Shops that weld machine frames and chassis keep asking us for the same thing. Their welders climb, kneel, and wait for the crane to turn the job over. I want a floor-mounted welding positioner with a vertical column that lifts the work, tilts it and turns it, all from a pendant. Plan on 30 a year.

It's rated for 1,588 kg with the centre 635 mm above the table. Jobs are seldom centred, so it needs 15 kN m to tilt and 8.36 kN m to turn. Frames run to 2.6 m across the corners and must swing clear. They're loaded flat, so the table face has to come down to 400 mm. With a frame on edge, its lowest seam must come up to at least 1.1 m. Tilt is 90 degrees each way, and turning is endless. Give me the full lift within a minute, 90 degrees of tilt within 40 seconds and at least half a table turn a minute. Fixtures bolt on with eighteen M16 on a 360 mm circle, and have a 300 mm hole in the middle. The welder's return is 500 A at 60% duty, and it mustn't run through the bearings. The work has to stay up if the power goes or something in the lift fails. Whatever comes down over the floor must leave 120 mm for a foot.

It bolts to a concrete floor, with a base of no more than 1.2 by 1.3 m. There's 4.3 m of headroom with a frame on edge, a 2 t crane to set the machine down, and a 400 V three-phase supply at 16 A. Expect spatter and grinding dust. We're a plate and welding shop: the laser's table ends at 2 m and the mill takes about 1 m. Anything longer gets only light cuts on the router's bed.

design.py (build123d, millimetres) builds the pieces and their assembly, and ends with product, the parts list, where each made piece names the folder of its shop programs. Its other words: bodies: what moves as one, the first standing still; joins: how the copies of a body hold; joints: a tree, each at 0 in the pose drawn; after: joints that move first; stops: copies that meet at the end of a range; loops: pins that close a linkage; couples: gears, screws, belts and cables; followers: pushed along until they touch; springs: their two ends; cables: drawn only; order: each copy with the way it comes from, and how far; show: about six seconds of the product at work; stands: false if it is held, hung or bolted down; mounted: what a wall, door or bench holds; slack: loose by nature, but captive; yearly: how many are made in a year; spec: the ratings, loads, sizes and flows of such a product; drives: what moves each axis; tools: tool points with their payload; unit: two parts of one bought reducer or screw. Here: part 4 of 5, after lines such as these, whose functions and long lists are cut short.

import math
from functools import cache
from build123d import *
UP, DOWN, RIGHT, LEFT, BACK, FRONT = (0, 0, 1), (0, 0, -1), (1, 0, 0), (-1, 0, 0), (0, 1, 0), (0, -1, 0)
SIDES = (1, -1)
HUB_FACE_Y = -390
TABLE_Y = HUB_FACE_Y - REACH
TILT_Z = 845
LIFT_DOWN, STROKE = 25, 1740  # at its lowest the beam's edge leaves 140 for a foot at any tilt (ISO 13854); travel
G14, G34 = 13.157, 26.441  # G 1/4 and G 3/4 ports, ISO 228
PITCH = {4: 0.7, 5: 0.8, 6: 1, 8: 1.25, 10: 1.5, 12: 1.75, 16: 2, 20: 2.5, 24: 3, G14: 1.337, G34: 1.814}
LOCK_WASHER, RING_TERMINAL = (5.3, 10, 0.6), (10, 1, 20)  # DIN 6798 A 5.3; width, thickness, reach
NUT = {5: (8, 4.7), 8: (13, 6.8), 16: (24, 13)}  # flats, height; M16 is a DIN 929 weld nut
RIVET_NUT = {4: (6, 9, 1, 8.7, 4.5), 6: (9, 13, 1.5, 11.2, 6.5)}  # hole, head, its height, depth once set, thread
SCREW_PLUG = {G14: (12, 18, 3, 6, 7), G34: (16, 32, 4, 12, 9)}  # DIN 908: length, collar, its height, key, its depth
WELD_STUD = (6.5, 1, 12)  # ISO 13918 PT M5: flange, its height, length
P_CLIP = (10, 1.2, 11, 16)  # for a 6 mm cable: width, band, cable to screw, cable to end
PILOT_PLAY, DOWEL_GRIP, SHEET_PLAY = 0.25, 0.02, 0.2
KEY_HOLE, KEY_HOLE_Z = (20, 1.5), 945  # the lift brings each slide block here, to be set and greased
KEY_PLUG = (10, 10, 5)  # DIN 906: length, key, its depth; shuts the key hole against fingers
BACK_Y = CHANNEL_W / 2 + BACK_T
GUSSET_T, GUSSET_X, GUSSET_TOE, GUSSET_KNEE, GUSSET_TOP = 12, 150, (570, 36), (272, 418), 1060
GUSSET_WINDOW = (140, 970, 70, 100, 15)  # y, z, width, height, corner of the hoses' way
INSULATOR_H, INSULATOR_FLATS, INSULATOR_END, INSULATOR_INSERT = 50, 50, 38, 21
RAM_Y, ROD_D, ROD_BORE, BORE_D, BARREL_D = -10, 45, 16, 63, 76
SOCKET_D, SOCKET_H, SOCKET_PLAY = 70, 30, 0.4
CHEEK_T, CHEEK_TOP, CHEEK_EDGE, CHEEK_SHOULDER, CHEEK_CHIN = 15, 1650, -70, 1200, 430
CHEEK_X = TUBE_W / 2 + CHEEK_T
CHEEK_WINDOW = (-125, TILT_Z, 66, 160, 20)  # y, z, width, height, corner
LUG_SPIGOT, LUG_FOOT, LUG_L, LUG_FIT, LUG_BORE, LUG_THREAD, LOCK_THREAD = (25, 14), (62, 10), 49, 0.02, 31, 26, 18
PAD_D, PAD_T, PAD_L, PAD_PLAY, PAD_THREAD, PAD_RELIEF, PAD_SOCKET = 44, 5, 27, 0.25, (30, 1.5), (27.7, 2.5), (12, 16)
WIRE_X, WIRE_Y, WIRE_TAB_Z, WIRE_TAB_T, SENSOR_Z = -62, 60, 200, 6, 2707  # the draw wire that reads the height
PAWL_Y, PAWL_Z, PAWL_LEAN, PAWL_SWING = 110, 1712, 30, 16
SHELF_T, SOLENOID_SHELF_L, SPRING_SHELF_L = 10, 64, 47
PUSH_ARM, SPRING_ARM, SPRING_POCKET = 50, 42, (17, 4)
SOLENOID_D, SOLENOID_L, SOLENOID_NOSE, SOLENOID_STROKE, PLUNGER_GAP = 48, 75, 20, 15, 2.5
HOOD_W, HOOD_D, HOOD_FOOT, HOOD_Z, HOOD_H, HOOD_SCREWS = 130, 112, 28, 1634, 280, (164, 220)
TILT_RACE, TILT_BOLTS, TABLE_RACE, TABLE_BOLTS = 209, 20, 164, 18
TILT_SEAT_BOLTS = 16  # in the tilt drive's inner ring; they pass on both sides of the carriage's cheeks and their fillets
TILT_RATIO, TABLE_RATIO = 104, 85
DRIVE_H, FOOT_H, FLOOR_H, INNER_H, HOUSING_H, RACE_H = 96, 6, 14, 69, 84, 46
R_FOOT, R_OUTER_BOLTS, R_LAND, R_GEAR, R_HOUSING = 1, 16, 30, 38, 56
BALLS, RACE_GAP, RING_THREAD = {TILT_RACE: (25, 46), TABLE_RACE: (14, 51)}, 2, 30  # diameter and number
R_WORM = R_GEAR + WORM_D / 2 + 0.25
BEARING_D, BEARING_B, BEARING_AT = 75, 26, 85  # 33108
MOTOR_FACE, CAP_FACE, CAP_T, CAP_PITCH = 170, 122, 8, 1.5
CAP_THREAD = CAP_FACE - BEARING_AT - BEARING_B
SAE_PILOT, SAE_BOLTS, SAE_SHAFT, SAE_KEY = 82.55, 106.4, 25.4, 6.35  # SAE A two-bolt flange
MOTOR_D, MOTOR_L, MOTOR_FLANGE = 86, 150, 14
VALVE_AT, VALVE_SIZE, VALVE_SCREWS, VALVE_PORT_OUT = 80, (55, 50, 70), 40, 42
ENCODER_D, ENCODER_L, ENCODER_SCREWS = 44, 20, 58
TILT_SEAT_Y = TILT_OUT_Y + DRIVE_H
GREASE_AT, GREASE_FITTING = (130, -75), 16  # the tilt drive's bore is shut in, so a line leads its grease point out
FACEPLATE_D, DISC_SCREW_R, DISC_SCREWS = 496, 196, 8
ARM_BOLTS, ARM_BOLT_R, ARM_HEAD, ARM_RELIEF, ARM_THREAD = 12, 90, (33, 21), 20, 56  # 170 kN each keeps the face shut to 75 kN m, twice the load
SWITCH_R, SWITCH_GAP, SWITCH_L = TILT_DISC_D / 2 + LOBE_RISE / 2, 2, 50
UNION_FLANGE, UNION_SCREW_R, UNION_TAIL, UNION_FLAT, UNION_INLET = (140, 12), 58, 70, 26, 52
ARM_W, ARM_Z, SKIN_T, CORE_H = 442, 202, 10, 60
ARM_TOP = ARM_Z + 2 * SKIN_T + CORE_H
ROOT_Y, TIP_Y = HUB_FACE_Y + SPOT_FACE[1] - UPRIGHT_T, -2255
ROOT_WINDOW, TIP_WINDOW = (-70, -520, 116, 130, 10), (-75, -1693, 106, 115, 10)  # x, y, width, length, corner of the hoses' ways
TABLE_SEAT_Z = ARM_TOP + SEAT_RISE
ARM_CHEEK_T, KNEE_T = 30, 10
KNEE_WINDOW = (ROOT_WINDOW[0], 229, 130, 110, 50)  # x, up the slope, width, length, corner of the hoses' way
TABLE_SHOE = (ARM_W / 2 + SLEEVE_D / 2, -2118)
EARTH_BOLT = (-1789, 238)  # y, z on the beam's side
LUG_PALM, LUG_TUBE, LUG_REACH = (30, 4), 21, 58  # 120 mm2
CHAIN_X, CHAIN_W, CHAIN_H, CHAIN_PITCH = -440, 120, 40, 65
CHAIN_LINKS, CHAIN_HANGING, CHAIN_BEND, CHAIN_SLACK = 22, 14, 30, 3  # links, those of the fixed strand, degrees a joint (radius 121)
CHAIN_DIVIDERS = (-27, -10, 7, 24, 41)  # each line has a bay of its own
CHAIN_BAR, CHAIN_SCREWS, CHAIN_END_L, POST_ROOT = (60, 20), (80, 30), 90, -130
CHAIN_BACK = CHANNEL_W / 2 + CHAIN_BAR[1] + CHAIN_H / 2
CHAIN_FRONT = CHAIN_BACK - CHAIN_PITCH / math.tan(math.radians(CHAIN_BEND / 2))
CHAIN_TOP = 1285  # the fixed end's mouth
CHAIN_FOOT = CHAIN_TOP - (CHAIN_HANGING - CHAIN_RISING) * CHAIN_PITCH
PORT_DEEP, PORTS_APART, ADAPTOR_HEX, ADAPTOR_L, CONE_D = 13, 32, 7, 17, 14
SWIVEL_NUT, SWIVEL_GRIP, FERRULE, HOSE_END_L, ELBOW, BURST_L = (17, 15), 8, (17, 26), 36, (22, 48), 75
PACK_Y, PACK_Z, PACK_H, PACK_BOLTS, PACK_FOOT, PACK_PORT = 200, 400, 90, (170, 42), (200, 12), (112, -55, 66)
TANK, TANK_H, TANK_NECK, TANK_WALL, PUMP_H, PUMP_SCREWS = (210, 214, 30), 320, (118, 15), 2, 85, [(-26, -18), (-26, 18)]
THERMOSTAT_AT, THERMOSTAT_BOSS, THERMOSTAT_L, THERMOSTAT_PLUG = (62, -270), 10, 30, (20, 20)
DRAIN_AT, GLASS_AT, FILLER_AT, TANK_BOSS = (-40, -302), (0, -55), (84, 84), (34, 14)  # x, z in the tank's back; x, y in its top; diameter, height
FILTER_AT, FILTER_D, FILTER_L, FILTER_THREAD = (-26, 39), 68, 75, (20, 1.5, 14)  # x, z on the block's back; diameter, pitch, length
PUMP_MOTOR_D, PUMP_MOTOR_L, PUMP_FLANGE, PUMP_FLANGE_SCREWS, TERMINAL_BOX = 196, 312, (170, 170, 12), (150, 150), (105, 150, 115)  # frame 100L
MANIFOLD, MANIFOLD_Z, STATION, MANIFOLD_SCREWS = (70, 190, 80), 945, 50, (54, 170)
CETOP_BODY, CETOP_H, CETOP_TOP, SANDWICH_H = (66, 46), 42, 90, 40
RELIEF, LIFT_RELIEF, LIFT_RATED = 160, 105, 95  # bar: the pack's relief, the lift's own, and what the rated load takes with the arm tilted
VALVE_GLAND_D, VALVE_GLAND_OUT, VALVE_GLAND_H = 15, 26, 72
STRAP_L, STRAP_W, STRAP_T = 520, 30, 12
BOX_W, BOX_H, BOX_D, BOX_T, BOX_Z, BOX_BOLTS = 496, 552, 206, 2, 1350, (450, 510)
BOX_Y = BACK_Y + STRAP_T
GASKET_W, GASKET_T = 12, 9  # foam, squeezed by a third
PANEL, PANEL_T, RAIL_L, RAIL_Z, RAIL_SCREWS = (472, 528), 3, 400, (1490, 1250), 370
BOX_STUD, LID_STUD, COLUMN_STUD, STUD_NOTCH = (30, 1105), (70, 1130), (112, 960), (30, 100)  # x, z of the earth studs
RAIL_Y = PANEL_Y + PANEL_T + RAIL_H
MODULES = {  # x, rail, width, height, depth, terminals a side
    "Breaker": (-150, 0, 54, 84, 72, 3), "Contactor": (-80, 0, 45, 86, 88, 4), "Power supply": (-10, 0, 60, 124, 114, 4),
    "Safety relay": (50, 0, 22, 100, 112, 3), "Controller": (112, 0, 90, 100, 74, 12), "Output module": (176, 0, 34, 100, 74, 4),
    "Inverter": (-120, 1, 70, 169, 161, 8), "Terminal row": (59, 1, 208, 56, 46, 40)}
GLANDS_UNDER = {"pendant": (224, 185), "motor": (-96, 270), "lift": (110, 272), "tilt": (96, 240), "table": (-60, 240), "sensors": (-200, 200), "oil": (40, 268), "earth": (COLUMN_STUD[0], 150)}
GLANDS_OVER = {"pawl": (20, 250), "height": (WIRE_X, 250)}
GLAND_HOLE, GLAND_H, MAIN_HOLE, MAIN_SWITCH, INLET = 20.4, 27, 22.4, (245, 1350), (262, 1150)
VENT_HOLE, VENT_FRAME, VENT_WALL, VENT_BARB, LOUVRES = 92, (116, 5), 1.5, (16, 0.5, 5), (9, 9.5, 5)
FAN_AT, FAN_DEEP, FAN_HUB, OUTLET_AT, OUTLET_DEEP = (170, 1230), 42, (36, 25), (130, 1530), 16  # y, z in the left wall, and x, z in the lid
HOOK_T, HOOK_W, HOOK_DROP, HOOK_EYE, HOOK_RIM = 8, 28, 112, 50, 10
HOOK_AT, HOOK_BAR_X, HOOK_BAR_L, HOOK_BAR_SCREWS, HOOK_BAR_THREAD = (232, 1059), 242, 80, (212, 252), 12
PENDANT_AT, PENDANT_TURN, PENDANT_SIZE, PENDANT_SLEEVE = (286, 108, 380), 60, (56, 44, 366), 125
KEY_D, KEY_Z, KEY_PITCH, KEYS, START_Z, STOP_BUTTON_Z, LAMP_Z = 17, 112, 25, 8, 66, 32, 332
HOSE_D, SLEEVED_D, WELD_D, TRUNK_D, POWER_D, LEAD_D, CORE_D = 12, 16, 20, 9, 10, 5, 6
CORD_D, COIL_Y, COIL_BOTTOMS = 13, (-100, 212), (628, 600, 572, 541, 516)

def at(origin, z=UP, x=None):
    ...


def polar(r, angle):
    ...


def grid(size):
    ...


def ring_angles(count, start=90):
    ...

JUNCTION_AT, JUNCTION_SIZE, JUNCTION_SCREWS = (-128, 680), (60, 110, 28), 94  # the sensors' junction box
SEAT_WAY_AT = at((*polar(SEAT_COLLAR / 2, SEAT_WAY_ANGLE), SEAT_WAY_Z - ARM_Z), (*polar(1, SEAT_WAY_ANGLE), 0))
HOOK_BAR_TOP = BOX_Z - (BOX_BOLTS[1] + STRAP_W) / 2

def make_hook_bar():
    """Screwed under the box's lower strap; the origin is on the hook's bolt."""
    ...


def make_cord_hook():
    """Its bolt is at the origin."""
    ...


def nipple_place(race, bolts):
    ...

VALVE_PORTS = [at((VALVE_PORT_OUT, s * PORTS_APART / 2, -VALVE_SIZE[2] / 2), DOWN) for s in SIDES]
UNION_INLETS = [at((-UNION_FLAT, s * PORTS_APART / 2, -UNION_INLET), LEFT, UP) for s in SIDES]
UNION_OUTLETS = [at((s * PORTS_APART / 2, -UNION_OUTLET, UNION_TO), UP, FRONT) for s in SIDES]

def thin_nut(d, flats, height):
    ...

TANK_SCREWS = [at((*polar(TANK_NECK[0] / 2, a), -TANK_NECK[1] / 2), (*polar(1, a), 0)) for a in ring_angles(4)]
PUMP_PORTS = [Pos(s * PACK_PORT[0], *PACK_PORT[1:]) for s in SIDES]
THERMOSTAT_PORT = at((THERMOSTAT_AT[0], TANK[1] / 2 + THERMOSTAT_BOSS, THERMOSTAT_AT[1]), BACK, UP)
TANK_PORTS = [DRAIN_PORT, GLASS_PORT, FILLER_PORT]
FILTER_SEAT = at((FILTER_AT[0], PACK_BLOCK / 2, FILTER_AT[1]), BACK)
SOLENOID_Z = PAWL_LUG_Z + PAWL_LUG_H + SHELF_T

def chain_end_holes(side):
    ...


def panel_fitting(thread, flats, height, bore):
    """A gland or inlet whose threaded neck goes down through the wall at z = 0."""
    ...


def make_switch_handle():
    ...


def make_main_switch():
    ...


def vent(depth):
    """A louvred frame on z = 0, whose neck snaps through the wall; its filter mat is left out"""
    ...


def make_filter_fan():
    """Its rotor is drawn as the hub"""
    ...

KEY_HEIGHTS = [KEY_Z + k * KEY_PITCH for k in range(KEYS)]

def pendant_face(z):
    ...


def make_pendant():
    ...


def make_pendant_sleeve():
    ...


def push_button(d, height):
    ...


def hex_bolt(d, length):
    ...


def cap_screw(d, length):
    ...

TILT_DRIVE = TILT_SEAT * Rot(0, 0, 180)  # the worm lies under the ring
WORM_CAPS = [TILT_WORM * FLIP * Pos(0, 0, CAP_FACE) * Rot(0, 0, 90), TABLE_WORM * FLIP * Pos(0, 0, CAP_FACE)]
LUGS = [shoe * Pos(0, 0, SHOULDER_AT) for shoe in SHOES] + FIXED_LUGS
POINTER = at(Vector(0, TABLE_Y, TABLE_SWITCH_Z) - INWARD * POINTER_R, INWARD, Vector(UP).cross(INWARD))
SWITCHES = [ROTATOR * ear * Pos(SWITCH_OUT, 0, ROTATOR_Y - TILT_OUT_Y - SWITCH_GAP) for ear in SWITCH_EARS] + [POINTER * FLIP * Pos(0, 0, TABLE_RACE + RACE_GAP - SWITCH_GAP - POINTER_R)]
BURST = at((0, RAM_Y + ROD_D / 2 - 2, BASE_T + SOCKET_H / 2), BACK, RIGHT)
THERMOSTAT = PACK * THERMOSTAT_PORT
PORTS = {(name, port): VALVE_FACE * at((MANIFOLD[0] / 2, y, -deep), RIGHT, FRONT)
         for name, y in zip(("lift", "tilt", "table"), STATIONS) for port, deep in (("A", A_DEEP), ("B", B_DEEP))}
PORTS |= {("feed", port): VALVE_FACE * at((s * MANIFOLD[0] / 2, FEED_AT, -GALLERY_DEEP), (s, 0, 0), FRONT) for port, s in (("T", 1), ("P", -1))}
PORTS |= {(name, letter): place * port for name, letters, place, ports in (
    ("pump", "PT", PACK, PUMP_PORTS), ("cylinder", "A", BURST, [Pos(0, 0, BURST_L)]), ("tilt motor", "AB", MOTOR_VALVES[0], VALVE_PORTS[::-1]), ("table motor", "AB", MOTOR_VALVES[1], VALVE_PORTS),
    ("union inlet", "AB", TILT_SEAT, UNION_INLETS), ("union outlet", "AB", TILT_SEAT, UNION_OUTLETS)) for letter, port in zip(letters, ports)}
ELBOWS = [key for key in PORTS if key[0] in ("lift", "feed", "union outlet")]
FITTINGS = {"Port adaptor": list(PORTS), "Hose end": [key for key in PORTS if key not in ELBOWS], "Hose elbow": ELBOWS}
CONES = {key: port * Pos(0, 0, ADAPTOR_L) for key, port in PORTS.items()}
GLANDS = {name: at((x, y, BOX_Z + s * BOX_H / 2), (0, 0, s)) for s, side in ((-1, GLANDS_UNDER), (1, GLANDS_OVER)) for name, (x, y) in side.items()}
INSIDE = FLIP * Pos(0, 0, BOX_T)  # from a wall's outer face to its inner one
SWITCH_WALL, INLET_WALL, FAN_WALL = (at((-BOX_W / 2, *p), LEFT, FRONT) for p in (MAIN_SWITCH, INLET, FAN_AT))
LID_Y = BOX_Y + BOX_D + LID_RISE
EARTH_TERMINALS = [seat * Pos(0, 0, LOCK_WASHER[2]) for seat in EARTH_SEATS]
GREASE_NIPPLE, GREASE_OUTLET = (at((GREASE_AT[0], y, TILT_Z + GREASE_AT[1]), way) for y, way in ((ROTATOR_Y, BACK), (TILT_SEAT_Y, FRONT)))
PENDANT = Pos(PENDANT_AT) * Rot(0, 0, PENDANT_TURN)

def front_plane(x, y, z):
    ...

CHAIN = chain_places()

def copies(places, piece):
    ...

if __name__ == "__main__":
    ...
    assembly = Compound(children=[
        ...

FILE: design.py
        INLET_WALL * panel_fitting(22, 30, 32, 0),  # Mains inlet-1
        INLET_WALL * INSIDE * thin_nut(22, 30, 6),  # Inlet nut-1
        SWITCH_WALL * make_switch_handle(),  # Switch handle-1
        SWITCH_WALL * INSIDE * make_main_switch(),  # Main switch-1
        FAN_WALL * make_filter_fan(),  # Filter fan-1
        at((OUTLET_AT[0], LID_Y, OUTLET_AT[1]), BACK, LEFT) * vent(OUTLET_DEEP),  # Outlet filter-1
        front_plane(HOOK_AT[0], BOX_Y, HOOK_AT[1]) * make_hook_bar(),  # Hook bar-1
        *copies([at((x, BACK_Y + STRAP_T / 2, HOOK_BAR_TOP - STRAP_W), DOWN) for x in HOOK_BAR_SCREWS], cap_screw(6, 40)),  # Hook bar screw
        front_plane(HOOK_AT[0], BOX_Y + HOOK_T, HOOK_AT[1]) * make_cord_hook(),  # Cord hook-1
        at((HOOK_AT[0], BACK_Y, HOOK_AT[1]), FRONT) * hex_bolt(8, 20),  # Hook bolt-1
        PENDANT * make_pendant(),  # Pendant-1
        PENDANT * Pos(0, 0, PENDANT_SIZE[2]) * make_pendant_sleeve(),  # Pendant sleeve-1
        *copies([PENDANT * pendant_face(z) for z in KEY_HEIGHTS], push_button(KEY_D, 5)),  # Jog button
        PENDANT * pendant_face(START_Z) * push_button(22, 5),  # Start button-1
        PENDANT * pendant_face(STOP_BUTTON_Z) * push_button(26, 12),  # Stop button-1
        PENDANT * pendant_face(LAMP_Z) * push_button(28, 5),  # Ready lamp-1
    ])


# ---------------------------------------------------------------- cables and hoses


def spot(place, x=0, y=0, z=0):
    return tuple((place * Pos(x, y, z)).position)


def waypoint(body, point, way):
    return [body, [round(v, 2) for v in point], [round(v, 4) for v in Vector(way).normalized()]]


def cable(d, finish, *legs):
    """A run through the corners of its legs, (body, corners), each corner rounded as widely as its neighbours allow, to five diameters."""
    corners = [(body, Vector(p)) for body, points in legs for p in points]
    ways = [b - a for (_, a), (_, b) in zip(corners, corners[1:])]
    turns = [0, *(math.tan(math.radians(a.get_angle(b)) / 2) for a, b in zip(ways, ways[1:])), 0]
    through = [(*corners[0], ways[0])]
    for k, (body, corner) in enumerate(corners[1:-1], 1):
        room = [ways[i].length / max(turns[i] + turns[i + 1], 1e-6) for i in (k - 1, k)]
        back = min(5 * d, *room) * turns[k]
        through += [(body, corner - ways[k - 1].normalized() * back, ways[k - 1]), (body, corner + ways[k].normalized() * back, ways[k])]
    through.append((*corners[-1], ways[-1]))
    kept = [a for a, b in zip(through, through[1:]) if (a[1] - b[1]).length > 1] + through[-1:]
    return {"d": d, "finish": finish, "through": [waypoint(*stop) for stop in kept]}


BAYS = (-CHAIN_W / 2 + 7, *CHAIN_DIVIDERS, CHAIN_W / 2 - 7)
LANES = {lane: CHAIN_X + (a + b) / 2 for lane, a, b in zip(("weld", "tilt A", "tilt B", "table A", "table B", "trunk"), BAYS, BAYS[1:])}
RISER_Y, CABLE_RISER_Y = {"A": 226, "B": 250}, 290  # where the lines rise behind the chain


def through_chain(d, lane, before, *after):
    """Along the frame's corners, over an arch, from link to link, and on from the chain's moving end."""
    x, y, inside = LANES[lane], before[-1][1], CHAIN_BAR[0] / 2
    arch = CHAIN_TOP + min(5 * d, (y - CHAIN_BACK) / 2)
    run = cable(d, "black rubber", ("frame", [*before, (x, y, arch), (x, CHAIN_BACK, arch), (x, CHAIN_BACK, CHAIN_TOP - inside)]))
    run["through"] += [waypoint(f"chain link {k}", spot(link, x - CHAIN_X, CHAIN_PITCH / 2), link.y_axis.direction) for k, link in enumerate(CHAIN[1:-1], 1)]
    run["through"] += cable(d, "black rubber", ("carriage", [(x, CHAIN_FRONT, CHAIN_FOOT - inside)]), *after)["through"]
    return run


def port_end(name, port, lead=0):
    """The mouth of the ferrule on a port, or a point so far along its hose."""
    cone = CONES[name, port]
    return spot(cone, ELBOW[1] + lead, 0, ELBOW[0]) if (name, port) in ELBOWS else spot(cone, z=HOSE_END_L + lead)


def from_manifold(name, port):
    lane, start = f"{name} {port}", port_end(name, port)
    return HOSE_D, lane, [start, port_end(name, port, 90), (LANES[lane], RISER_Y[port], start[2])]


def tilt_hose(port, drop_x):
    """Out of the chain, over a bow and down to the motor's valve."""
    (_, y, z), bow = port_end("tilt motor", port), CHAIN_FOOT + 60
    return through_chain(*from_manifold("tilt", port), ("carriage", [(LANES[f"tilt {port}"], CHAIN_FRONT, bow), (drop_x, y, bow), (drop_x, y, z), port_end("tilt motor", port)]))


def union_hose(port):
    end = port_end("union inlet", port)
    return through_chain(*from_manifold("table", port), ("carriage", [(LANES[f"table {port}"], CHAIN_FRONT, end[2]), port_end("union inlet", port, 80), end]))


def along_arm(x, y, lane_x):
    """Down behind the cover, and along the beam to the tip's window."""
    z = ARM_Z + SKIN_T + CORE_H / 2
    return [(x, y, TILT_Z - 150), (lane_x, y, ARM_TOP + 150), (lane_x, y, z), (lane_x, TIP_WINDOW[1] + 65, z)]


def table_hose(port, lane_x):
    """It lies under the weld, so it wears a glass-fibre spatter sleeve."""
    start, end = port_end("union outlet", port), port_end("table motor", port)
    return cable(SLEEVED_D, "black rubber", ("arm", [start, *along_arm(*start[:2], lane_x), (lane_x, *end[1:]), end]))


def lug_end(k):
    return spot(LUGS[k], LUG_REACH, 0, LUG_TUBE / 2)


def terminal(name, edge, x=0, y=22):
    """On a module's upper (1) or lower (-1) face."""
    at_x, rail, _, height, _, _ = MODULES[name]
    return at_x + x, RAIL_Y + y, RAIL_Z[rail] + edge * height / 2


def jumper(a, b, z, d=CORE_D, finish="black plastic"):
    return cable(d, finish, ("frame", [a, (*a[:2], z), (*b[:2], z), b]))


def riser(a, b, d=LEAD_D, finish="blue plastic"):
    """From a up to b, with a step between."""
    third = (b[2] - a[2]) / 3
    return cable(d, finish, ("frame", [a, (*a[:2], a[2] + third), (*b[:2], b[2] - third), b]))


def out_of_box(start, gland):
    """From a terminal through a gland to its mouth."""
    x, y, z = inner = spot(GLANDS[gland], z=-10)
    step = math.copysign(min(abs(z - start[2]) / 3, 45), z - start[2])
    return [start, (*start[:2], start[2] + step), (x, y, z - step), inner, spot(GLANDS[gland], z=GLAND_H)]


PENDANT_TOP = spot(PENDANT, z=PENDANT_SIZE[2] + PENDANT_SLEEVE)


def pendant_cord():
    """Five turns hang in the hook, and the pendant on the last length."""
    x, y, eye = HOOK_AT[0], BOX_Y + HOOK_T / 2, HOOK_AT[1] - HOOK_DROP
    along = Vector(0.13, 1, 0).normalized()
    lead = cable(CORD_D, "#f2d23c rubber", ("frame", [*out_of_box(terminal("Terminal row", -1, 81), "pendant"), (*GLANDS_UNDER["pendant"], eye + 30)]))
    points = []
    for k, bottom in enumerate(COIL_BOTTOMS):
        aside, up = polar(12, 72 * k + 18)
        inset, middle = 9 * (len(COIL_BOTTOMS) - 1 - k), (eye + bottom) / 2
        place = lambda v, z: (x + aside + 0.13 * (v - y) + 3, v, z)
        points += [(place(COIL_Y[1] - inset, middle), DOWN), (place(sum(COIL_Y) / 2 - 25, bottom), -along), (place(COIL_Y[0] + inset, middle), UP), ((x + aside, y, eye + up), along)]
    points[-1] = (points[-1][0], (0.6, 0.8, 0))
    lead["through"] += [waypoint("frame", *stop) for stop in points]
    return lead, lead | {"through": [lead["through"][-1], *[waypoint("pendant", p, DOWN) for p in (PENDANT_TOP, spot(PENDANT, z=PENDANT_SIZE[2]))]]}


JUNCTION_X, JUNCTION_TOP, JUNCTION_FACE = -CHEEK_X - JUNCTION_SIZE[2] / 2, JUNCTION_AT[1] + JUNCTION_SIZE[1] / 2, -CHEEK_X - JUNCTION_SIZE[2]
ENCODER_PLUGS = [spot(cap, ENCODER_D / 2 + 12, 0, CAP_T + ENCODER_L / 2) for cap in WORM_CAPS]
SWITCH_PLUGS = [spot(switch, z=-SWITCH_L) for switch in SWITCHES]
VALVE_BOX_Y = BACK_Y + MANIFOLD[2] + VALVE_GLAND_H
CLIPPED_Y = BACK_Y + P_CLIP[1] + CORE_D / 2
TILT_NIPPLE = TILT_DRIVE * nipple_place(TILT_RACE, TILT_SEAT_BOLTS)


def table_lead(side, lane_x, *end):
    """A torsion-rated lead through the union's bore; in the beam it wears a spatter sleeve."""
    x, y, z, drop_y = JUNCTION_X - 5 * side, TILT_SEAT_Y + UNION_TAIL + 18, TILT_Z + 4 * side, ROOT_Y - 62 - 4 * side
    return cable(LEAD_D, "black rubber", ("carriage", [(x, y, JUNCTION_TOP), (x, y, z), (3, y, z), (3, TILT_SEAT_Y, z)]),
                 ("arm", [(3, HUB_FACE_Y, z), (3, drop_y, z), *along_arm(3, drop_y, lane_x), *end]))


def across_carriage(y, z, *before):
    """A lead from the right side, through both cheeks to the junction box."""
    return cable(LEAD_D, "black rubber", ("carriage", [*before, (*before[-1][:2], z), (JUNCTION_X - 5, y, z), (JUNCTION_X - 5, y, JUNCTION_TOP)]))


def valve_lead(axis, station, at_module, raised=0):
    """Each valve has its own lead, so that it can be changed alone."""
    x, y = GLANDS_UNDER[axis]
    z = MANIFOLD_Z + station * STATION
    entry = [(math.copysign(VALVE_GLAND_OUT + lead, x), VALVE_BOX_Y + raised, z) for lead in (16, 0)]
    return cable(CORE_D, "grey rubber", ("frame", [*out_of_box(terminal("Output module", -1, at_module), axis), (x, y, z), *entry]))


def feed_hose(port):
    return cable(HOSE_D, "black rubber", ("frame", [port_end("feed", port), port_end("feed", port, 170), port_end("pump", port, 60), port_end("pump", port)]))


TRAY_Z = TABLE_SEAT_Z + 68  # the table encoder's lead runs at this height, under the disc
HOSES = [  # SAE 100R17 DN6, 210 bar, 12 across, which bends to a radius of 50
    feed_hose("P"), feed_hose("T"),
    cable(HOSE_D, "black rubber", ("frame", [port_end("lift", "A"), port_end("lift", "A", 25), (-122, 140, 750), (-122, 205, 640), (-122, 205, BURST.position.Z), (0, 205, BURST.position.Z), port_end("cylinder", "A")])),
    tilt_hose("A", LANES["tilt A"]), tilt_hose("B", -395), union_hose("A"), union_hose("B"), table_hose("A", -65), table_hose("B", -100),
    cable(CORE_D, "white plastic", ("carriage", [spot(GREASE_OUTLET, z=GREASE_FITTING), spot(GREASE_OUTLET, z=RACE_H), spot(TILT_NIPPLE, z=70), spot(TILT_NIPPLE, z=10.5)]))]
WELD_RETURN = [
    cable(WELD_D, "black rubber", ("table shoe", [lug_end(1), (TABLE_SHOE[0], -2025, lug_end(1)[2])]), ("arm", [(TABLE_SHOE[0] - 6, -1955, 212), (lug_end(3)[0], -1880, EARTH_BOLT[1]), lug_end(3)])),
    through_chain(WELD_D, "weld", [lug_end(2), (*lug_end(2)[:2], 840), (LANES["weld"], CABLE_RISER_Y, 840)],
                  ("carriage", [(LANES["weld"], CHAIN_FRONT, lug_end(0)[2]), (140, CHAIN_FRONT, lug_end(0)[2])]), ("tilt shoe", [(200, *lug_end(0)[1:]), lug_end(0)]))]
FIELD = [
    *pendant_cord(),
    cable(POWER_D, "grey rubber", ("frame", [*out_of_box(terminal("Inverter", -1, 24, 105), "motor"), (*GLANDS_UNDER["motor"], 720),
                                             (-96, 305, PACK_Z + PACK_H + TERMINAL_BOX[2]), (-TERMINAL_BOX[0] / 2, 305, PACK_Z + PACK_H + TERMINAL_BOX[2])])),
    cable(CORE_D, "grey rubber", ("frame", [*out_of_box(terminal("Terminal row", -1, -69), "oil"), (*GLANDS_UNDER["oil"], 990),
                                            spot(THERMOSTAT, 750, 0, THERMOSTAT_PLUG[1]), spot(THERMOSTAT, THERMOSTAT_PLUG[0], 0, THERMOSTAT_PLUG[1])])),
    valve_lead("lift", -1, 10, SANDWICH_H), valve_lead("tilt", 0, 0), valve_lead("table", 1, -10),
    cable(CORE_D, "grey rubber", ("frame", [*out_of_box(terminal("Output module", 1, 10), "pawl"), (*GLANDS_OVER["pawl"], HOOD_Z + HOOD_H + 25),
                                            (0, PAWL_Y + PUSH_ARM, HOOD_Z + HOOD_H + 25), (0, PAWL_Y + PUSH_ARM, SOLENOID_Z + SOLENOID_L)])),
    cable(CORE_D, "grey rubber", ("frame", [*out_of_box(terminal("Controller", 1, -25), "height"), (*GLANDS_OVER["height"], 1920), (WIRE_X, CLIPPED_Y, 2080),
                                            (WIRE_X, CLIPPED_Y, SENSOR_Z - 160), (WIRE_X, BACK_Y + 20, SENSOR_Z - 110), (WIRE_X, BACK_Y + 20, SENSOR_Z - 78)])),
    through_chain(TRUNK_D, "trunk", [terminal("Terminal row", -1, -94), (*terminal("Terminal row", -1, -94)[:2], 1135), (*GLANDS_UNDER["sensors"], 1135), (*GLANDS_UNDER["sensors"], 1015),
                                     (LANES["trunk"], CABLE_RISER_Y, 1015)], ("carriage", [(LANES["trunk"], CHAIN_FRONT, 660), (JUNCTION_FACE, CHAIN_FRONT, 660)])),
    cable(LEAD_D, "black rubber", ("carriage", [SWITCH_PLUGS[0], (SWITCH_PLUGS[0][0], -112, SWITCH_PLUGS[0][2]), (JUNCTION_FACE, -112, SWITCH_PLUGS[0][2])])),
    across_carriage(-126, 778, SWITCH_PLUGS[1], spot(SWITCHES[1], z=-SWITCH_L - 90), (122, -104, 1010)),
    across_carriage(-113, 792, ENCODER_PLUGS[0], (ENCODER_PLUGS[0][0], -113, ENCODER_PLUGS[0][2])),
    table_lead(1, -45, (-45, -1700, 242), (-45, -1745, TRAY_Z), (100, -1750, TRAY_Z), (ENCODER_PLUGS[1][0], -1745, ENCODER_PLUGS[1][2]), ENCODER_PLUGS[1]),
    table_lead(-1, -30, *[spot(Pos(0, TABLE_Y, ARM_Z) * SEAT_WAY_AT, z=z) for z in (50, -85)], spot(POINTER, 0, -70, 55), spot(POINTER, z=55), SWITCH_PLUGS[2]),
    cable(1, "steel", ("frame", [(WIRE_X, WIRE_Y, SENSOR_Z - 11)]), ("carriage", [(WIRE_X, WIRE_Y, WIRE_TAB_Z + WIRE_TAB_T)]))]
WALL_X = -BOX_W / 2 + BOX_T


def earth_wire(k, *corners):
    """Along the corners into the barrel of the k-th ring terminal."""
    barrel = [spot(EARTH_TERMINALS[k], RING_TERMINAL[2] + lead, 0, CORE_D / 2) for lead in (36, 0)]
    return cable(CORE_D, "green plastic", ("frame", [*corners, *barrel]))


def below(start, z):
    return start, (*start[:2], z)

PANEL_WIRING = [
    cable(POWER_D, "black plastic", ("frame", [(WALL_X + 8, *INLET), (WALL_X + 44, *INLET), (WALL_X + 44, INLET[0], MAIN_SWITCH[1] - 29)])),
    earth_wire(0, (WALL_X + 8, INLET[0] - 7, INLET[1] - 6), (WALL_X + 40, INLET[0] - 7, INLET[1] - 6)),
    earth_wire(1, *below(terminal("Terminal row", -1, -29), 1205)),
    earth_wire(2, *below(terminal("Terminal row", -1, 11), 1110), (LID_STUD[0], 235, 1110), (LID_STUD[0], 235, 1250), (LID_STUD[0], LID_Y - 20, 1250)),  # slack, so that the lid comes off
    earth_wire(3, *out_of_box(terminal("Terminal row", -1, 41), "earth"), (*GLANDS_UNDER["earth"], 1025)),
    cable(POWER_D, "black plastic", ("frame", [(WALL_X + 50, *MAIN_SWITCH), (-150, *MAIN_SWITCH), (-150, RAIL_Y + 22, MAIN_SWITCH[1]), terminal("Breaker", -1)])),
    jumper(terminal("Breaker", 1, -5), terminal("Contactor", 1, -8), 1595, POWER_D),
    jumper(terminal("Breaker", 1, -20), terminal("Power supply", 1), 1610),
    jumper(terminal("Output module", 1, 8, 38), terminal("Contactor", 1, 12, 38), 1585, LEAD_D, "blue plastic"),
    jumper(terminal("Safety relay", 1, 5, 10), terminal("Output module", 1, -8, 10), 1562, LEAD_D, "blue plastic"),
    jumper(terminal("Controller", 1, 20, 38), terminal("Output module", 1, -8, 38), 1562, LEAD_D, "blue plastic"),
    jumper(terminal("Power supply", -1, 15), terminal("Safety relay", -1, -5), 1405, LEAD_D, "red plastic"),
    jumper(terminal("Power supply", -1, -10), terminal("Controller", -1, -30), 1385, LEAD_D, "red plastic"),
    jumper(terminal("Terminal row", -1, -81, 12), spot(FAN_WALL, 38, SHEET_PLAY - VENT_HOLE / 2, 10 - FAN_DEEP), 1152, LEAD_D, "red plastic"),
    riser(terminal("Inverter", 1, 20), terminal("Contactor", -1, -10), POWER_D, "black plastic"),
    jumper(terminal("Controller", -1, -40, 45), terminal("Inverter", 1, 25, 70), 1372, CORE_D, "blue plastic"),
    riser(terminal("Terminal row", 1, -69), terminal("Power supply", -1, 0, 45), finish="red plastic"),
    riser(terminal("Terminal row", 1, -4), terminal("Safety relay", -1, 5, 40)),
    riser(terminal("Terminal row", 1, 51), terminal("Controller", -1, 10), TRUNK_D)]


# ---------------------------------------------------------------- pieces

S355, S235, DC01 = "structural steel S355", "mild steel S235", "steel DC01"
ORANGE, BLACK, BOX_WHITE = "#ea5f26 paint", "#17151a paint", "#e4e9f0 paint"
MADE = {
    (S355, ORANGE): ["Base plate", "Column channel", "Lower back plate", "Upper back plate", "Right gusset", "Left gusset", "Side gusset", "Toe plate", "Rod socket", "Box strap", "Pawl lug",
                     "Solenoid shelf", "Spring shelf", "Faceplate", "Hub", "Upright", "Bottom skin", "Top skin", "Beam rib", "Table seat", "Arm cheek", "Knee brace", "Shoe sleeve", "Shoe gusset", "Table pointer",
                     "Shoe bracket"],
    (S355, BLACK): ["Stop block", "Chain post", "Chain arm", "Carriage tube", "Carriage top", "Carriage foot", "Carriage cheek", "Guide lug", "Rack", "Wire tab", "Rotator plate", "Hook bar"],
    (S235, ORANGE): ["Beam rim"],
    (DC01, ORANGE): ["Arm cover", "Cover tab", "Pump guard", "Pawl hood"],
    (S235, BLACK): ["Switch bracket"],
    (DC01, BOX_WHITE): ["Box body", "Box lid"],
    (S355, "#f2d23c paint"): ["Cord hook"],
    (S235, "#8a8790 steel"): ["Tilt disc"],
    (S235, "#8c8078 steel"): ["Table disc"],
    ("galvanised steel DX51D", "zinc steel"): ["Box panel"],
    ("alloy steel 42CrMo4", "blackened steel"): ["Pawl", "Pawl pin"],
    ("spring steel", "steel"): ["Pawl spring", "Shoe spring"],
    ("phosphor bronze", "bronze"): ["Slide block"],
    ("phosphor bronze", "tin"): ["Ground shoe"],
    ("aluminium 6061-T6", "aluminium"): ["Manifold"],
    ("wear steel 450 HB", ORANGE): ["Wear strip"],
    ("phenolic laminate", "#5a3a22 plastic"): ["Shoe bush"]}
BRIGHT, DARK = "zinc steel", "blackened steel"
# Screws from M12 up are class 10.9, the others 8.8; those without a lock washer go in with thread glue.
STANDARD = {
    "Pump screw": ("ISO4762 M8x100", DARK), "Tank screw": ("ISO4762 M6x12", BRIGHT), "Flange screw": ("ISO4762 M8x25", BRIGHT),
    "Anchor washer": ("ISO7089 M24", DARK), "Stop washer": ("ISO7089 M12", BRIGHT), "Stop bolt": ("ISO4017 M12x40", BRIGHT), "Cylinder bolt": ("ISO4017 M12x35", DARK),
    "Block screw": ("ISO4762 M6x35", DARK), "Junction screw": ("ISO4762 M5x20", BRIGHT), "Bracket screw": ("ISO4762 M6x16", BRIGHT), "Chain screw": ("ISO4762 M6x30", BRIGHT),
    "Spring peg": ("ISO4762 M6x8", BRIGHT), "Hood screw": ("ISO7380 M6x12", BRIGHT), "Sensor screw": ("ISO4762 M6x12", BRIGHT), "Seat dowel": ("ISO2338 10x24", "steel"),
    "Tilt seat screw": ("ISO4762 M16x90", BRIGHT), "Table seat screw": ("ISO4762 M16x90", BRIGHT), "Motor screw": ("ISO4762 M12x30", DARK), "Counterbalance screw": ("ISO4762 M8x60", DARK),
    "Encoder screw": ("ISO4762 M4x10", DARK), "Faceplate bolt": ("ISO4017 M16x50", BRIGHT), "Disc screw": ("ISO7380 M5x25", BRIGHT), "Faceplate dowel": ("ISO2338 12x40", "steel"),
    "Arm dowel": ("ISO2338 16x28", "steel"), "Arm bolt": ("ISO4762 M20x80", DARK), "Union screw": ("ISO4762 M8x30", DARK), "Cover screw": ("ISO7380 M6x16", BRIGHT),
    "Plug washer": ("ISO7089 M16", DARK), "Plug screw": ("ISO4762 M16x40", DARK), "Table screw": ("ISO4762 M16x30", DARK), "Shoe washer": ("ISO7089 M12", BRIGHT),
    "Shoe bolt": ("ISO4017 M12x25", BRIGHT), "Earth bolt": ("ISO4017 M12x20", BRIGHT), "Pack bolt": ("ISO4017 M10x25", BRIGHT), "Manifold screw": ("ISO4762 M8x90", BRIGHT),
    "Valve screw": ("ISO4762 M5x50", DARK), "Guard screw": ("ISO7380 M6x25", BRIGHT), "Lid screw": ("ISO7380 M4x16", DARK), "Box bolt": ("ISO4017 M8x35", BRIGHT),
    "Box nut": ("ISO4032 M8", BRIGHT), "Rail screw": ("ISO7380 M5x10", BRIGHT), "Earth screw": ("ISO7380 M5x10", BRIGHT), "Hook bolt": ("ISO4017 M8x20", DARK),
    "Panel nut": ("ISO4032 M5", BRIGHT), "Earth nut": ("ISO4032 M5", BRIGHT), "Clip screw": ("ISO7380 M4x8", BRIGHT), "Shoe screw": ("ISO4762 M8x25", DARK), "Hook bar screw": ("ISO4762 M6x40", DARK),
    "Lift valve screw": ("ISO4762 M5x90", DARK), "Terminal bolt": ("ISO4017 M12x25", BRIGHT)}


def thread(d, start, way, length, male=False, pitch=None):
    return {"male": male, "d": d, "pitch": pitch or PITCH[d], "from": list(Vector(start)), "to": list(Vector(start) + Vector(way) * length)}


def unit(name, **parts):
    """The parts of one bought unit: material, finish, grams and threads of each."""
    return {key.replace("_", " "): {"bought": name, "material": material, "finish": finish, "grams": grams, **({"threads": threads} if threads else {})}
            for key, (material, finish, grams, *threads) in parts.items()}


def slewing_drive(axis, name, race, bolts, seat_bolts, hand, colour, grams):
    housing, inner, gear, balls = grams
    motor_holes = [thread(12, (hand * MOTOR_FACE, race + R_WORM + s * SAE_BOLTS / 2, RACE_H), (-hand, 0, 0), 20) for s in SIDES]
    ring_holes = [thread(16, (*polar(race + R_OUTER_BOLTS, a), DRIVE_H), DOWN, RING_THREAD) for a in ring_angles(bolts)]
    cap_hole = thread(BEARING_D, (-hand * CAP_FACE, race + R_WORM, RACE_H), (hand, 0, 0), CAP_THREAD, pitch=CAP_PITCH)
    nipple = nipple_place(race, seat_bolts)
    grease_hole = thread(10, nipple.position, -nipple.z_axis.direction, 8, pitch=1)
    parts = dict(housing=("ductile iron", colour, housing, cap_hole, *motor_holes), inner_ring=("alloy steel", "steel", inner, grease_hole), gear_ring=("alloy steel", DARK, gear, *ring_holes),
                 balls=("bearing steel", "steel", balls), race_seal=("rubber NBR", "black rubber", 30), housing_seal=("rubber NBR", "black rubber", 50),
                 grease_nipple=("steel", BRIGHT, 6, NIPPLE_THREAD), worm=("case-hardened steel", "steel", 3300), bearing_cup=("bearing steel", "steel", 160), bearing_cone=("bearing steel", "steel", 330),
                 worm_cap=("steel", BLACK, 420, thread(BEARING_D, (0, 0, 0), DOWN, CAP_THREAD, True, CAP_PITCH), *[thread(4, (0, s * ENCODER_SCREWS / 2, CAP_T), DOWN, CAP_T - 1) for s in SIDES]))
    return unit(name, **{f"{axis}_{part}": data for part, data in parts.items()})


def sheet_nut(name, d, grams):
    _, _, _, depth, length = RIVET_NUT[d]
    return unit(f"steel rivet nut M{d} with a flat head, drawn as set", **{name: ("zinc steel", BRIGHT, grams, thread(d, (0, 0, -depth), UP, length))})


def threads_at(places, d=G14, length=PORT_DEEP):
    return [thread(d, place.position, -place.z_axis.direction, length) for place in places]


G14_STUD, SWIVEL_THREAD = thread(G14, (0, 0, 0), DOWN, 12, True), thread(CONE_D, (0, 0, -SWIVEL_GRIP), UP, SWIVEL_GRIP, pitch=1.5)
G34_STUD = thread(G34, (0, 0, 0), DOWN, SCREW_PLUG[G34][0], True)
NIPPLE_THREAD = thread(10, (0, 0, 0), DOWN, 5.5, True, 1)
BOUGHT = [
    slewing_drive("Tilt", f"worm slewing drive (gearbox), race {2 * TILT_RACE}, 25 mm balls, {TILT_RATIO}:1, self-locking, 15 kN m out, 70 kN m tilting moment", TILT_RACE, TILT_BOLTS, TILT_SEAT_BOLTS, 1, BLACK, (26800, 18400, 27000, 3100)),
    slewing_drive("Table", f"worm slewing drive (gearbox), race {2 * TABLE_RACE}, {TABLE_RATIO}:1, self-locking, 8.4 kN m out, 20 kN m tilting moment", TABLE_RACE, TABLE_BOLTS, TABLE_BOLTS, -1, "#7fb2d8 paint", (20500, 9800, 22500, 600)),
    unit("orbital hydraulic motor 200 cm3, SAE A two-bolt, 380 N m at 140 bar", Motor_shaft=("steel", "steel", 1000),
         Orbital_motor=("cast iron", BLACK, 5500, *[thread(8, (MOTOR_D / 2, 0, VALVE_AT + s * VALVE_SCREWS / 2), LEFT, 18) for s in SIDES])),
    unit("dual counterbalance valve with cross-port reliefs, motor-mounted, 210 bar", Counterbalance_valve=("steel", "#8c8078 steel", 1500, *threads_at(VALVE_PORTS))),
    unit("hydraulic rotary union, two passages G 1/4, 250 bar, 20 mm bore for leads", Union_shaft=("steel", DARK, 6000, *threads_at(UNION_INLETS)),
         Union_housing=("steel", DARK, 5800, *threads_at(UNION_OUTLETS))),
    unit("yoke track roller NUTR 45100, 45 x 100 x 32, crowned R500, sealed and greased, 72 kN", Guide_roller=("bearing steel", "steel", 1000), Roller_ring=("bearing steel", "steel", 400)),
    unit("shaft circlip DIN 471 45 x 1.75, groove 42.5 x 1.85", Roller_circlip=("spring steel", DARK, 7.5)),
    unit("taper screw plug DIN906 M20x1.5, steel, hexagon socket 10", Key_plug=(S235, ORANGE, 19.3, thread(KEY_HOLE[0], (0, 0, 0), DOWN, KEY_PLUG[0], True, KEY_HOLE[1]) | {"taper": "1:16"})),
    unit("multi-turn absolute magnetic encoder 24 V 1 W, IO-Link, M12 plug", Encoder=("aluminium", BLACK, 120)),
    unit("inductive limit switch M12 x 1, 24 V, PNP, 4 mm", Proximity_switch=("brass", "nickel", 30, thread(12, (0, 0, 0), DOWN, SWITCH_L, True, 1))),
    unit("lock nut M12 x 1", Switch_nut=("brass", "nickel", 4, thread(12, (0, 0, 0), UP, 4, pitch=1))),
    unit(f"single-acting hydraulic cylinder {BORE_D}/{ROD_D} x {STROKE}, hollow rod, vented rod side, 200 bar", Piston_seal=("TPU", "blue rubber", 11), Rod_wiper=("TPU", "black rubber", 6),
         Cylinder_rod=("hard-chromed steel", "chrome", 20500, thread(G14, (0, ROD_D / 2 - 2, SOCKET_H / 2), FRONT, 15)),
         Cylinder_barrel=("steel", BLACK, 22500), Cylinder_breather=("sintered bronze", "bronze", 0.7)),
    unit("hose burst valve G 1/4, 18 l/min", Burst_valve=("steel", BRIGHT, 150, G14_STUD, thread(G14, (0, 0, BURST_L), DOWN, PORT_DEEP))),
    unit("straight stud adaptor ISO 8434-1 8L, G 1/4 with captive NBR seal, 315 bar", Port_adaptor=("steel", BRIGHT, 35, G14_STUD, thread(CONE_D, (0, 0, ADAPTOR_L), DOWN, ADAPTOR_L - ADAPTOR_HEX, True, 1.5))),
    unit("crimped hose end DN6 with swivel nut and NBR-sealed cone, DKOL 8L, 315 bar", Hose_end=("steel", BRIGHT, 55, SWIVEL_THREAD)),
    unit("crimped 90 degree hose end DN6 with swivel nut and NBR-sealed cone, DKOL 8L, 315 bar", Hose_elbow=("steel", BRIGHT, 65, SWIVEL_THREAD)),
    unit("screw plug DIN908 G1/4, steel, hexagon socket 6, with sealing ring", Port_plug=("steel", BRIGHT, 16, G14_STUD)),
    unit("hydraulic power pack, inverter-duty motor 400 V 4 kW 7.8 A, gear pump 4 cm3, check and relief valve 160 bar, head for a spin-on filter, 12 l steel tank", Gear_pump=("aluminium", "aluminium", 2600),
         Pump_block=("aluminium", "aluminium", 5200, *[thread(8, (*p, PACK_H), DOWN, PUMP_FLANGE[2]) for p in grid(PUMP_FLANGE_SCREWS)],
                     *[thread(8, (*p, -TANK_NECK[1]), UP, 18) for p in PUMP_SCREWS], *threads_at(TANK_SCREWS, 6, 12), *threads_at(PUMP_PORTS),
                     thread(FILTER_THREAD[0], FILTER_SEAT.position, BACK, FILTER_THREAD[2], True, FILTER_THREAD[1])),
         Oil_tank=("steel", BLACK, 5200, *threads_at([THERMOSTAT_PORT], length=THERMOSTAT_BOSS + TANK_WALL), *threads_at(TANK_PORTS, G34, TANK_BOSS[1] + TANK_WALL)),
         Pump_motor=("aluminium", BLACK, 25000)),
    unit("spin-on return oil filter M20 x 1.5, 10 um, 20 l/min, with bypass and NBR seal", Oil_filter=("steel", "white paint", 250, thread(FILTER_THREAD[0], (0, 0, 0), UP, FILTER_THREAD[2] + 4, pitch=FILTER_THREAD[1]))),
    unit("screw plug DIN908 G3/4, steel, hexagon socket 12, with sealing ring", Drain_plug=("steel", BRIGHT, 80, G34_STUD)),
    unit("oil level sight glass G 3/4 with NBR seal", Sight_glass=("aluminium", "aluminium", 25, G34_STUD)),
    unit("filler and breather cap G 3/4 with air filter and NBR seal", Filler_cap=("PA6", "black plastic", 20, G34_STUD)),
    unit("screw-in oil thermostat G 1/4 with NBR seal, opens at 65 C, 24 V 2 A", Oil_thermostat=("brass", "brass", 110, G14_STUD)),
    unit("concrete anchor bolt M24 x 250, drawn down to the floor", Anchor_bolt=("steel", DARK, 250)),
    unit("3/3 poppet valve ISO 4401-03, closed at rest, lowering held to 6.5 l/min, two coils 24 V 30 W", Lift_valve=("cast iron", "#3a4a66 paint", 2000)),
    unit(f"sandwich relief valve ISO 4401-03, A to T, leak-free seat, 40 l/min, set and sealed at {LIFT_RELIEF} bar", Lift_relief=("cast iron", "#3a4a66 paint", 1000)),
    unit("4/3 proportional valve ISO 4401-03, A and B to tank at rest, two coils 24 V 30 W", Rotator_valve=("cast iron", "#3a4a66 paint", 2000)),
    unit(f"tubular push solenoid 24 V 30 W, 40% duty, 40 N, stroke {SOLENOID_STROKE}", Solenoid_plunger=("steel", "steel", 140),
         Solenoid=("steel", BRIGHT, 800, thread(SOLENOID_NOSE, (0, 0, 0), DOWN, SHELF_T, True, 1.5))),
    unit("shaft circlip DIN 471 20 x 1.2, groove 19 x 1.3", Pawl_circlip=("spring steel", DARK, 1.3)),
    unit("shim DIN 988, 20 by 28 by 0.5", Pawl_shim=("steel", "steel", 1.2)),
    unit("draw-wire encoder 3 m, 24 V 1 W, 4 to 20 mA", Height_sensor=("aluminium", "aluminium", 500)),
    unit("IO-Link sensor junction box, six M12 ports, 24 V", Junction_box=("PA6", "black plastic", 200)),
    unit("weld-on lifting D-ring, 2 t", Lifting_ring=("forged steel", ORANGE, 750), Ring_clip=(S355, ORANGE, 450)),
    unit("eye bolt DIN580 M10, 230 kg", Eye_bolt=("forged steel C15E", DARK, 110, thread(10, (0, 0, 0), DOWN, 17, True))),
    unit(f"cable chain {CHAIN_W} x {CHAIN_H}, pitch {CHAIN_PITCH}, radius 121, with dividers, end brackets and strain relief combs", Chain_link=("PA6-GF30", "black plastic", 70),
         **{f"Chain_{end}_end": ("PA6-GF30", "black plastic", 190, *threads_at(chain_end_holes(side), 6, 10)) for end, side in (("fixed", -1), ("moving", 1))}),
    unit("tubular cable lug 120 mm2, M12", Cable_lug=("copper, tinned", "tin", 80)),
    unit(f"standoff insulator 1 kV, glass-polyester, {INSULATOR_H} high, M12 stud and M12 insert",
         Return_insulator=("glass-polyester", "#8a2b22 plastic", 190, thread(12, (0, 0, 0), DOWN, GUSSET_T, True), thread(12, (0, 0, INSULATOR_H), DOWN, INSULATOR_INSERT))),
    unit("top-hat rail 35 x 7.5", DIN_rail=("steel", BRIGHT, 130)),
    unit("circuit breaker 3-pole 400 V 16 A, D curve", Breaker=("PA6 V0", "light grey plastic", 380)),
    unit("contactor 400 V 12 A AC-3, coil 24 V", Contactor=("PA6 V0", "dark grey plastic", 360)),
    unit("frequency inverter 400 V 4 kW 8.8 A for rail mounting, with motor overload protection and fan", Inverter=("PC V0", "dark grey plastic", 1200)),
    unit("rail power supply 400 V to 24 V 10 A 240 W, fused", Power_supply=("aluminium", "aluminium", 950)),
    unit("safety relay 24 V, two channels, three contacts 6 A", Safety_relay=("PA6 V0", "yellow plastic", 200)),
    unit("programmable controller 24 V 8 W, 14 inputs, analogue input and output, IO-Link master", Controller=("PC V0", "dark grey plastic", 420)),
    unit("valve driver module 24 V, eight PWM outputs 2 A with freewheel diodes", Output_module=("PC V0", "dark grey plastic", 190)),
    unit("row of forty rail terminals 2.5 mm2, 24 A: four earth blocks, two with 4 A fuses", Terminal_row=("PA6 V0", "grey plastic", 450)),
    unit("cable gland M20 x 1.5, nylon, IP68", Cable_gland=("PA6", "black plastic", 13, thread(20, (0, 0, 0), DOWN, 10, True, 1.5))),
    unit("gland lock nut M20 x 1.5", Gland_nut=("PA6", "black plastic", 2, thread(20, (0, 0, 0), UP, 6, pitch=1.5))),
    unit("power inlet, three poles and earth, 480 V 16 A, M22", Mains_inlet=("brass", "nickel", 70, thread(22, (0, 0, 0), DOWN, 10, True, 1.5))),
    unit("lock nut M22 x 1.5", Inlet_nut=("brass", "nickel", 18, thread(22, (0, 0, 0), UP, 6, pitch=1.5))),
    unit("serrated lock washer DIN 6798 A 5.3", Earth_lock_washer=("spring steel", BRIGHT, 0.3)),
    unit("earth ring terminal 2.5 mm2, M5", Earth_terminal=("copper, tinned", "tin", 2)),
    unit("weld stud M5 x 12, ISO 13918 PT, steel 4.8, copper plated", Earth_stud=(S235, "copper plated steel", 1.6, thread(5, (0, 0, WELD_STUD[2]), DOWN, 10, True))),
    unit("hexagon weld nut DIN 929 M16, unplated", Plug_nut=(S235, "steel", 33, thread(16, (0, 0, 0), UP, NUT[16][1]))),
    sheet_nut("Lid_nut", 4, 1.4), sheet_nut("Guard_nut", 6, 4.3),
    unit("spring lock washer M12, DIN 127 B, 12.2 x 21.1 x 2.5", Lug_washer=("zinc steel", BRIGHT, 4)),
    unit("nylon P-clip 6 mm, 10 wide, M4, black", Cable_clip=("PA6", "black plastic", 0.6)),
    unit(f"self-adhesive EPDM foam strip {GASKET_W} x {GASKET_T}, cut to length", Lid_gasket=("foam", "black foam", 30)),
    *[unit(f"rubber edge trim for {t} mm plate, {2 * (window[2] + window[3])} long", **{name: ("rubber NBR", "black rubber", 35)}) for name, window, t in (
        ("Gusset_trim", GUSSET_WINDOW, GUSSET_T), ("Cheek_trim", CHEEK_WINDOW, CHEEK_T), ("Knee_trim", KNEE_WINDOW, KNEE_T),
        ("Root_trim", ROOT_WINDOW, SKIN_T), ("Tip_trim", TIP_WINDOW, SKIN_T))],
    unit("cone-headed grease nipple M10 x 1", Remote_nipple=("steel", BRIGHT, 6, NIPPLE_THREAD)),
    unit("grease line fitting M10 x 1, 6 mm line with a coupler at its far end", Grease_fitting=("steel", BRIGHT, 14, thread(10, (0, 0, 0), DOWN, 8, True, 1))),
    unit("steel spacer 17 x 25 x 12", Plug_spacer=("steel", DARK, 25)),
    unit("enclosure lid clamp 28 x 12, M4", Lid_clamp=("steel", DARK, 5)),
    unit("main switch 3-pole 400 V 25 A with padlockable handle", Switch_handle=("PA6 V0", "red plastic", 50, thread(22, (0, 0, 0), DOWN, 12, True, 1.5)),
         Main_switch=("PA6 V0", "black plastic", 170, thread(22, (0, 0, 0), UP, 12, pitch=1.5))),
    unit(f"filter fan 24 V 4 W, 25 m3/h, IP54, snaps into a {VENT_HOLE} x {VENT_HOLE} cut-out", Filter_fan=("ABS V0", "light grey plastic", 200)),
    unit(f"louvred outlet filter, IP54, snaps into a {VENT_HOLE} x {VENT_HOLE} cut-out", Outlet_filter=("ABS V0", "light grey plastic", 70)),
    unit("pendant station 24 V, IP65: eight hold-to-run buttons, start, two-channel emergency stop, lamp", Pendant=("PP", "#f2d23c plastic", 650), Pendant_sleeve=("rubber", "black rubber", 35),
         Jog_button=("PA6", "black plastic", 4), Start_button=("PA6", "green plastic", 5), Stop_button=("PA6", "red plastic", 9), Ready_lamp=("PC", "white plastic", 5))]
PIECES = {name: {"folder": name.lower().replace(" ", "_"), "material": material, "finish": finish} for (material, finish), names in MADE.items() for name in names}
PIECES["Guide lug"]["threads"] = [thread(PAD_THREAD[0], (0, 0, LUG_L), DOWN, LUG_THREAD, pitch=PAD_THREAD[1])]
PIECES["Slide block"]["threads"] = [thread(PAD_THREAD[0], (0, 0, -PAD_L), UP, PAD_L - PAD_T - PAD_RELIEF[1], True, PAD_THREAD[1])]
PIECES |= {name: {"bought": size, "finish": finish} for name, (size, finish) in STANDARD.items()}
PIECES |= {name: part for parts in BOUGHT for name, part in parts.items()}


# ---------------------------------------------------------------- bodies, joins and order of assembly

def each(name, last, first=1):
    return [f"{name}-{k}" for k in range(first, last + 1)]


def one(*names):
    return [f"{name}-1" for name in names]


def put(names, way, travel):
    return {"put": [names] if isinstance(names, str) else names, "from": [round(v, 4) for v in way], "travel": travel}


def facing(name, places, travel):
    """Each copy comes along its own axis."""
    return [put(f"{name}-{k}", place.z_axis.direction, travel) for k, place in enumerate(places, 1)]


def both_sides(name, travel):
    return [put(f"{name}-1", RIGHT, travel), put(f"{name}-2", LEFT, travel)]


def welds(piece, *others):
    return [[piece, other, "weld"] for other in others]  # MIG: fillets, plug welds on the ribs' tabs, and groove welds in the bevels of skins, back plates and carriage ends


def drive_case(axis):
    return one(*[f"{axis} {part}" for part in ("housing", "inner ring", "balls", "grease nipple", "worm cap")]) + each(f"{axis} bearing cup", 2)


def drive_ring(axis):
    return one(f"{axis} gear ring", f"{axis} race seal", f"{axis} housing seal")


def drive_worm(axis):
    return one(f"{axis} worm") + each(f"{axis} bearing cone", 2)


def motor_parts(k):
    return [f"Orbital motor-{k}", f"Counterbalance valve-{k}", f"Encoder-{k}", f"Seat dowel-{k}", f"Shoe sleeve-{k}", f"Shoe bush-{k}", f"Shoe spring-{k}",
            *[c for name in ("Motor screw", "Counterbalance screw", "Encoder screw") for c in each(name, 2 * k, 2 * k - 1)]]


def fittings(*units):
    """The adaptors and then the hose ends on these units, each with its port."""
    return {f"{name}-{k}": PORTS[key] for name, keys in FITTINGS.items() for k, key in enumerate(keys, 1) if key[0] in units}


def plumbing(*units):
    return [put(copy, port.z_axis.direction, 15) for copy, port in fittings(*units).items()]


def shoe_parts(k):
    return [f"{name}-{k}" for name in ("Ground shoe", "Shoe washer", "Cable lug", "Lug washer", "Shoe bolt")]


def drive_steps(k, axis, bolts, out, beside_ring):
    """A slewing drive with its motor, valve and encoder; out is the way its face looks."""
    pair = lambda name: each(name, 2 * k, 2 * k - 1)
    return [put(f"Seat dowel-{k}", out, 30), put(drive_case(axis) + drive_ring(axis) + drive_worm(axis), out, 160), put(each(f"{axis} seat screw", bolts), out, 125),
            put([f"Orbital motor-{k}", f"Motor shaft-{k}"], LEFT, 70), put(pair("Motor screw"), LEFT, 40), put(f"Counterbalance valve-{k}", beside_ring, 30),
            put(pair("Counterbalance screw"), beside_ring, 70), put(f"Encoder-{k}", RIGHT, 30), put(pair("Encoder screw"), RIGHT, 25), *plumbing(f"{axis.lower()} motor")]


def shoe_steps(k, out):
    return [put(f"Shoe bush-{k}", out, 50), put(f"Shoe spring-{k}", out, 60), put(f"Ground shoe-{k}", out, 160), *[put(f"{name}-{k}", -Vector(out), 30) for name in ("Cable lug", "Shoe washer", "Lug washer", "Shoe bolt")]]


def earthing(k, way):
    """The k-th earth point, on a weld stud."""
    return [put(copy, way, 20) for copy in (f"Earth stud-{k}", f"Earth lock washer-{k + 1}", f"Earth terminal-{k + 1}", f"Earth nut-{k}")]


PENDANT_PARTS = one("Pendant", "Pendant sleeve", "Start button", "Stop button", "Ready lamp") + each("Jog button", KEYS)
BODIES = {
    "frame": one("Base plate"),
    "carriage": [*one("Carriage tube", "Carriage top", "Carriage foot", "Eye bolt", "Rack", "Wire tab", "Rotator plate", "Chain arm", "Junction box", "Cylinder barrel", "Rod wiper", "Cylinder breather"),
                 *one("Remote nipple", "Grease fitting", "Union shaft", "Shoe bracket", "Chain moving end"), *each("Chain screw", 8, 5), *each("Tilt seat screw", TILT_SEAT_BOLTS),
                 *[c for name in ("Cheek trim", "Carriage cheek", "Junction screw", "Switch bracket", "Proximity switch", "Shoe screw") for c in each(name, 2)],
                 *[c for name in ("Guide lug", "Roller ring", "Roller circlip", "Slide block", "Block screw", "Cylinder bolt", "Bracket screw", "Switch nut", "Union screw") for c in each(name, 4)],
                 *drive_case("Tilt"), *motor_parts(1), *fittings("tilt motor", "union inlet")],
    "arm": [*drive_ring("Tilt"), *one("Tilt disc", "Faceplate", "Hub", "Arm dowel", "Upright", "Bottom skin", "Top skin", "Beam rim", "Table seat", "Knee brace", "Arm cover", "Union housing",
                                      "Plug nut", "Plug washer", "Plug spacer", "Plug screw", "Table pointer", "Shoe gusset", "Knee trim", "Root trim", "Tip trim"),
            *each("Faceplate bolt", TILT_BOLTS), *each("Disc screw", DISC_SCREWS), *each("Faceplate dowel", 2), *each("Arm bolt", ARM_BOLTS), "Proximity switch-3", *each("Switch nut", 6, 5),
            *each("Beam rib", 3), *each("Arm cheek", 2), *each("Cover tab", 4), *each("Cover screw", 4), "Cable lug-4", "Lug washer-4", "Earth bolt-1", *drive_case("Table"), *each("Table seat screw", TABLE_BOLTS),
            *motor_parts(2), *fittings("table motor", "union outlet")],
    "table": [*drive_ring("Table"), "Table disc-1", *each("Table screw", 3)],
    "tilt worm": [*drive_worm("Tilt"), "Motor shaft-1"], "table worm": [*drive_worm("Table"), "Motor shaft-2"],
    "tilt shoe": shoe_parts(1), "table shoe": shoe_parts(2), "pawl": one("Pawl"), "plunger": one("Solenoid plunger"), "pendant": PENDANT_PARTS,
    **{f"roller {k}": [roller] for k, roller in enumerate(each("Guide roller", 4), 1)},
    **{f"chain link {k}": [link] for k, link in enumerate(each("Chain link", CHAIN_LINKS), 1)}}
JOINS = [
    *welds("Base plate-1", "Rod socket-1", *each("Column channel", 2), *one("Lower back plate", "Right gusset", "Left gusset", "Toe plate"), *each("Side gusset", 2)),
    *welds("Column channel-1", *one("Lower back plate", "Upper back plate", "Right gusset", "Side gusset", "Ring clip")),
    *welds("Column channel-2", *one("Lower back plate", "Upper back plate", "Left gusset", "Chain post"), "Side gusset-2", "Ring clip-2"),
    *welds("Column channel-1", *each("Wear strip", 4)[::2]), *welds("Column channel-2", *each("Wear strip", 4)[1::2]),
    *welds("Lower back plate-1", "Upper back plate-1", "Box strap-2"), *welds("Upper back plate-1", "Box strap-1", *each("Pawl lug", 2)),
    *welds("Solenoid shelf-1", *each("Pawl lug", 2)), *welds("Spring shelf-1", *each("Pawl lug", 2)),
    *welds("Carriage tube-1", *one("Carriage top", "Carriage foot", "Rack", "Wire tab"), *each("Carriage cheek", 2)), *welds("Rack-1", *one("Carriage top", "Carriage foot")),
    *welds("Carriage cheek-1", "Guide lug-1", "Guide lug-3", "Rotator plate-1"), *welds("Carriage cheek-2", "Guide lug-2", "Guide lug-4", "Rotator plate-1", "Chain arm-1"),
    *welds("Shoe bracket-1", "Shoe sleeve-1"), *welds("Faceplate-1", "Hub-1"),
    *welds("Bottom skin-1", *each("Beam rib", 3), "Beam rim-1", "Table seat-1"), *welds("Top skin-1", *each("Beam rib", 3), "Beam rim-1", "Table seat-1", *each("Arm cheek", 2), "Shoe gusset-1", "Knee brace-1"),
    *welds("Upright-1", *one("Bottom skin", "Top skin", "Beam rim", "Knee brace"), *each("Beam rib", 3), *each("Arm cheek", 2)), *welds("Knee brace-1", *each("Arm cheek", 2)), *welds("Arm cover-1", *each("Cover tab", 4)),
    *welds("Shoe sleeve-2", "Beam rim-1", "Shoe gusset-1"), *welds("Table seat-1", "Table pointer-1"), *welds("Top skin-1", "Plug nut-1"),
    *[[plate, f"Earth stud-{k}", "weld"] for k, plate in enumerate(one("Box body", "Box lid", "Lower back plate"), 1)],  # stud welds
    *[[copy, sheet, "crimp"] for name, sheet in (("Lid nut", "Box body-1"), ("Guard nut", "Pump guard-1")) for copy in each(name, 4)], ["Lid gasket-1", "Box lid-1", "glue"],
    ["Seat dowel-1", "Rotator plate-1", "press"], ["Seat dowel-2", "Table seat-1", "press"], ["Arm dowel-1", "Hub-1", "press"], ["Cylinder breather-1", "Cylinder barrel-1", "press"],
    *[[bush, sleeve, "press"] for bush, sleeve in zip(each("Shoe bush", 2), each("Shoe sleeve", 2))],
    *[[pin, "Tilt gear ring-1", "press"] for pin in each("Faceplate dowel", 2)], *[[clip, "Pawl pin-1", "snap"] for clip in each("Pawl circlip", 2)],
    *[[clip, lug, "snap"] for clip, lug in zip(each("Roller circlip", 4), each("Guide lug", 4))],
    *[[f"{name}-1", f"DIN rail-{MODULES[name][1] + 1}", "snap"] for name in MODULES], ["Filter fan-1", "Box body-1", "snap"], ["Outlet filter-1", "Box lid-1", "snap"]]
ORDER = [
    # the column is welded, painted and anchored
    *[{"group": f"channel {k}", "steps": [{"put": [f"Column channel-{k}"]}, put(each("Wear strip", 4, k)[::2], inward, 60)]} for k, inward in ((1, LEFT), (2, RIGHT))],
    {"put": one("Base plate")}, put("Rod socket-1", UP, 40), put("@channel 1", UP, 50), put("@channel 2", UP, 50), put("Lower back plate-1", BACK, 50), put("Upper back plate-1", BACK, 50),
    put(one("Right gusset", "Left gusset"), BACK, 50), *both_sides("Side gusset", 50), put("Toe plate-1", FRONT, 50), put(each("Box strap", 2), BACK, 50), put("Chain post-1", BACK, 50),
    put(each("Pawl lug", 2), BACK, 50), put(one("Solenoid shelf", "Spring shelf"), BACK, 80),
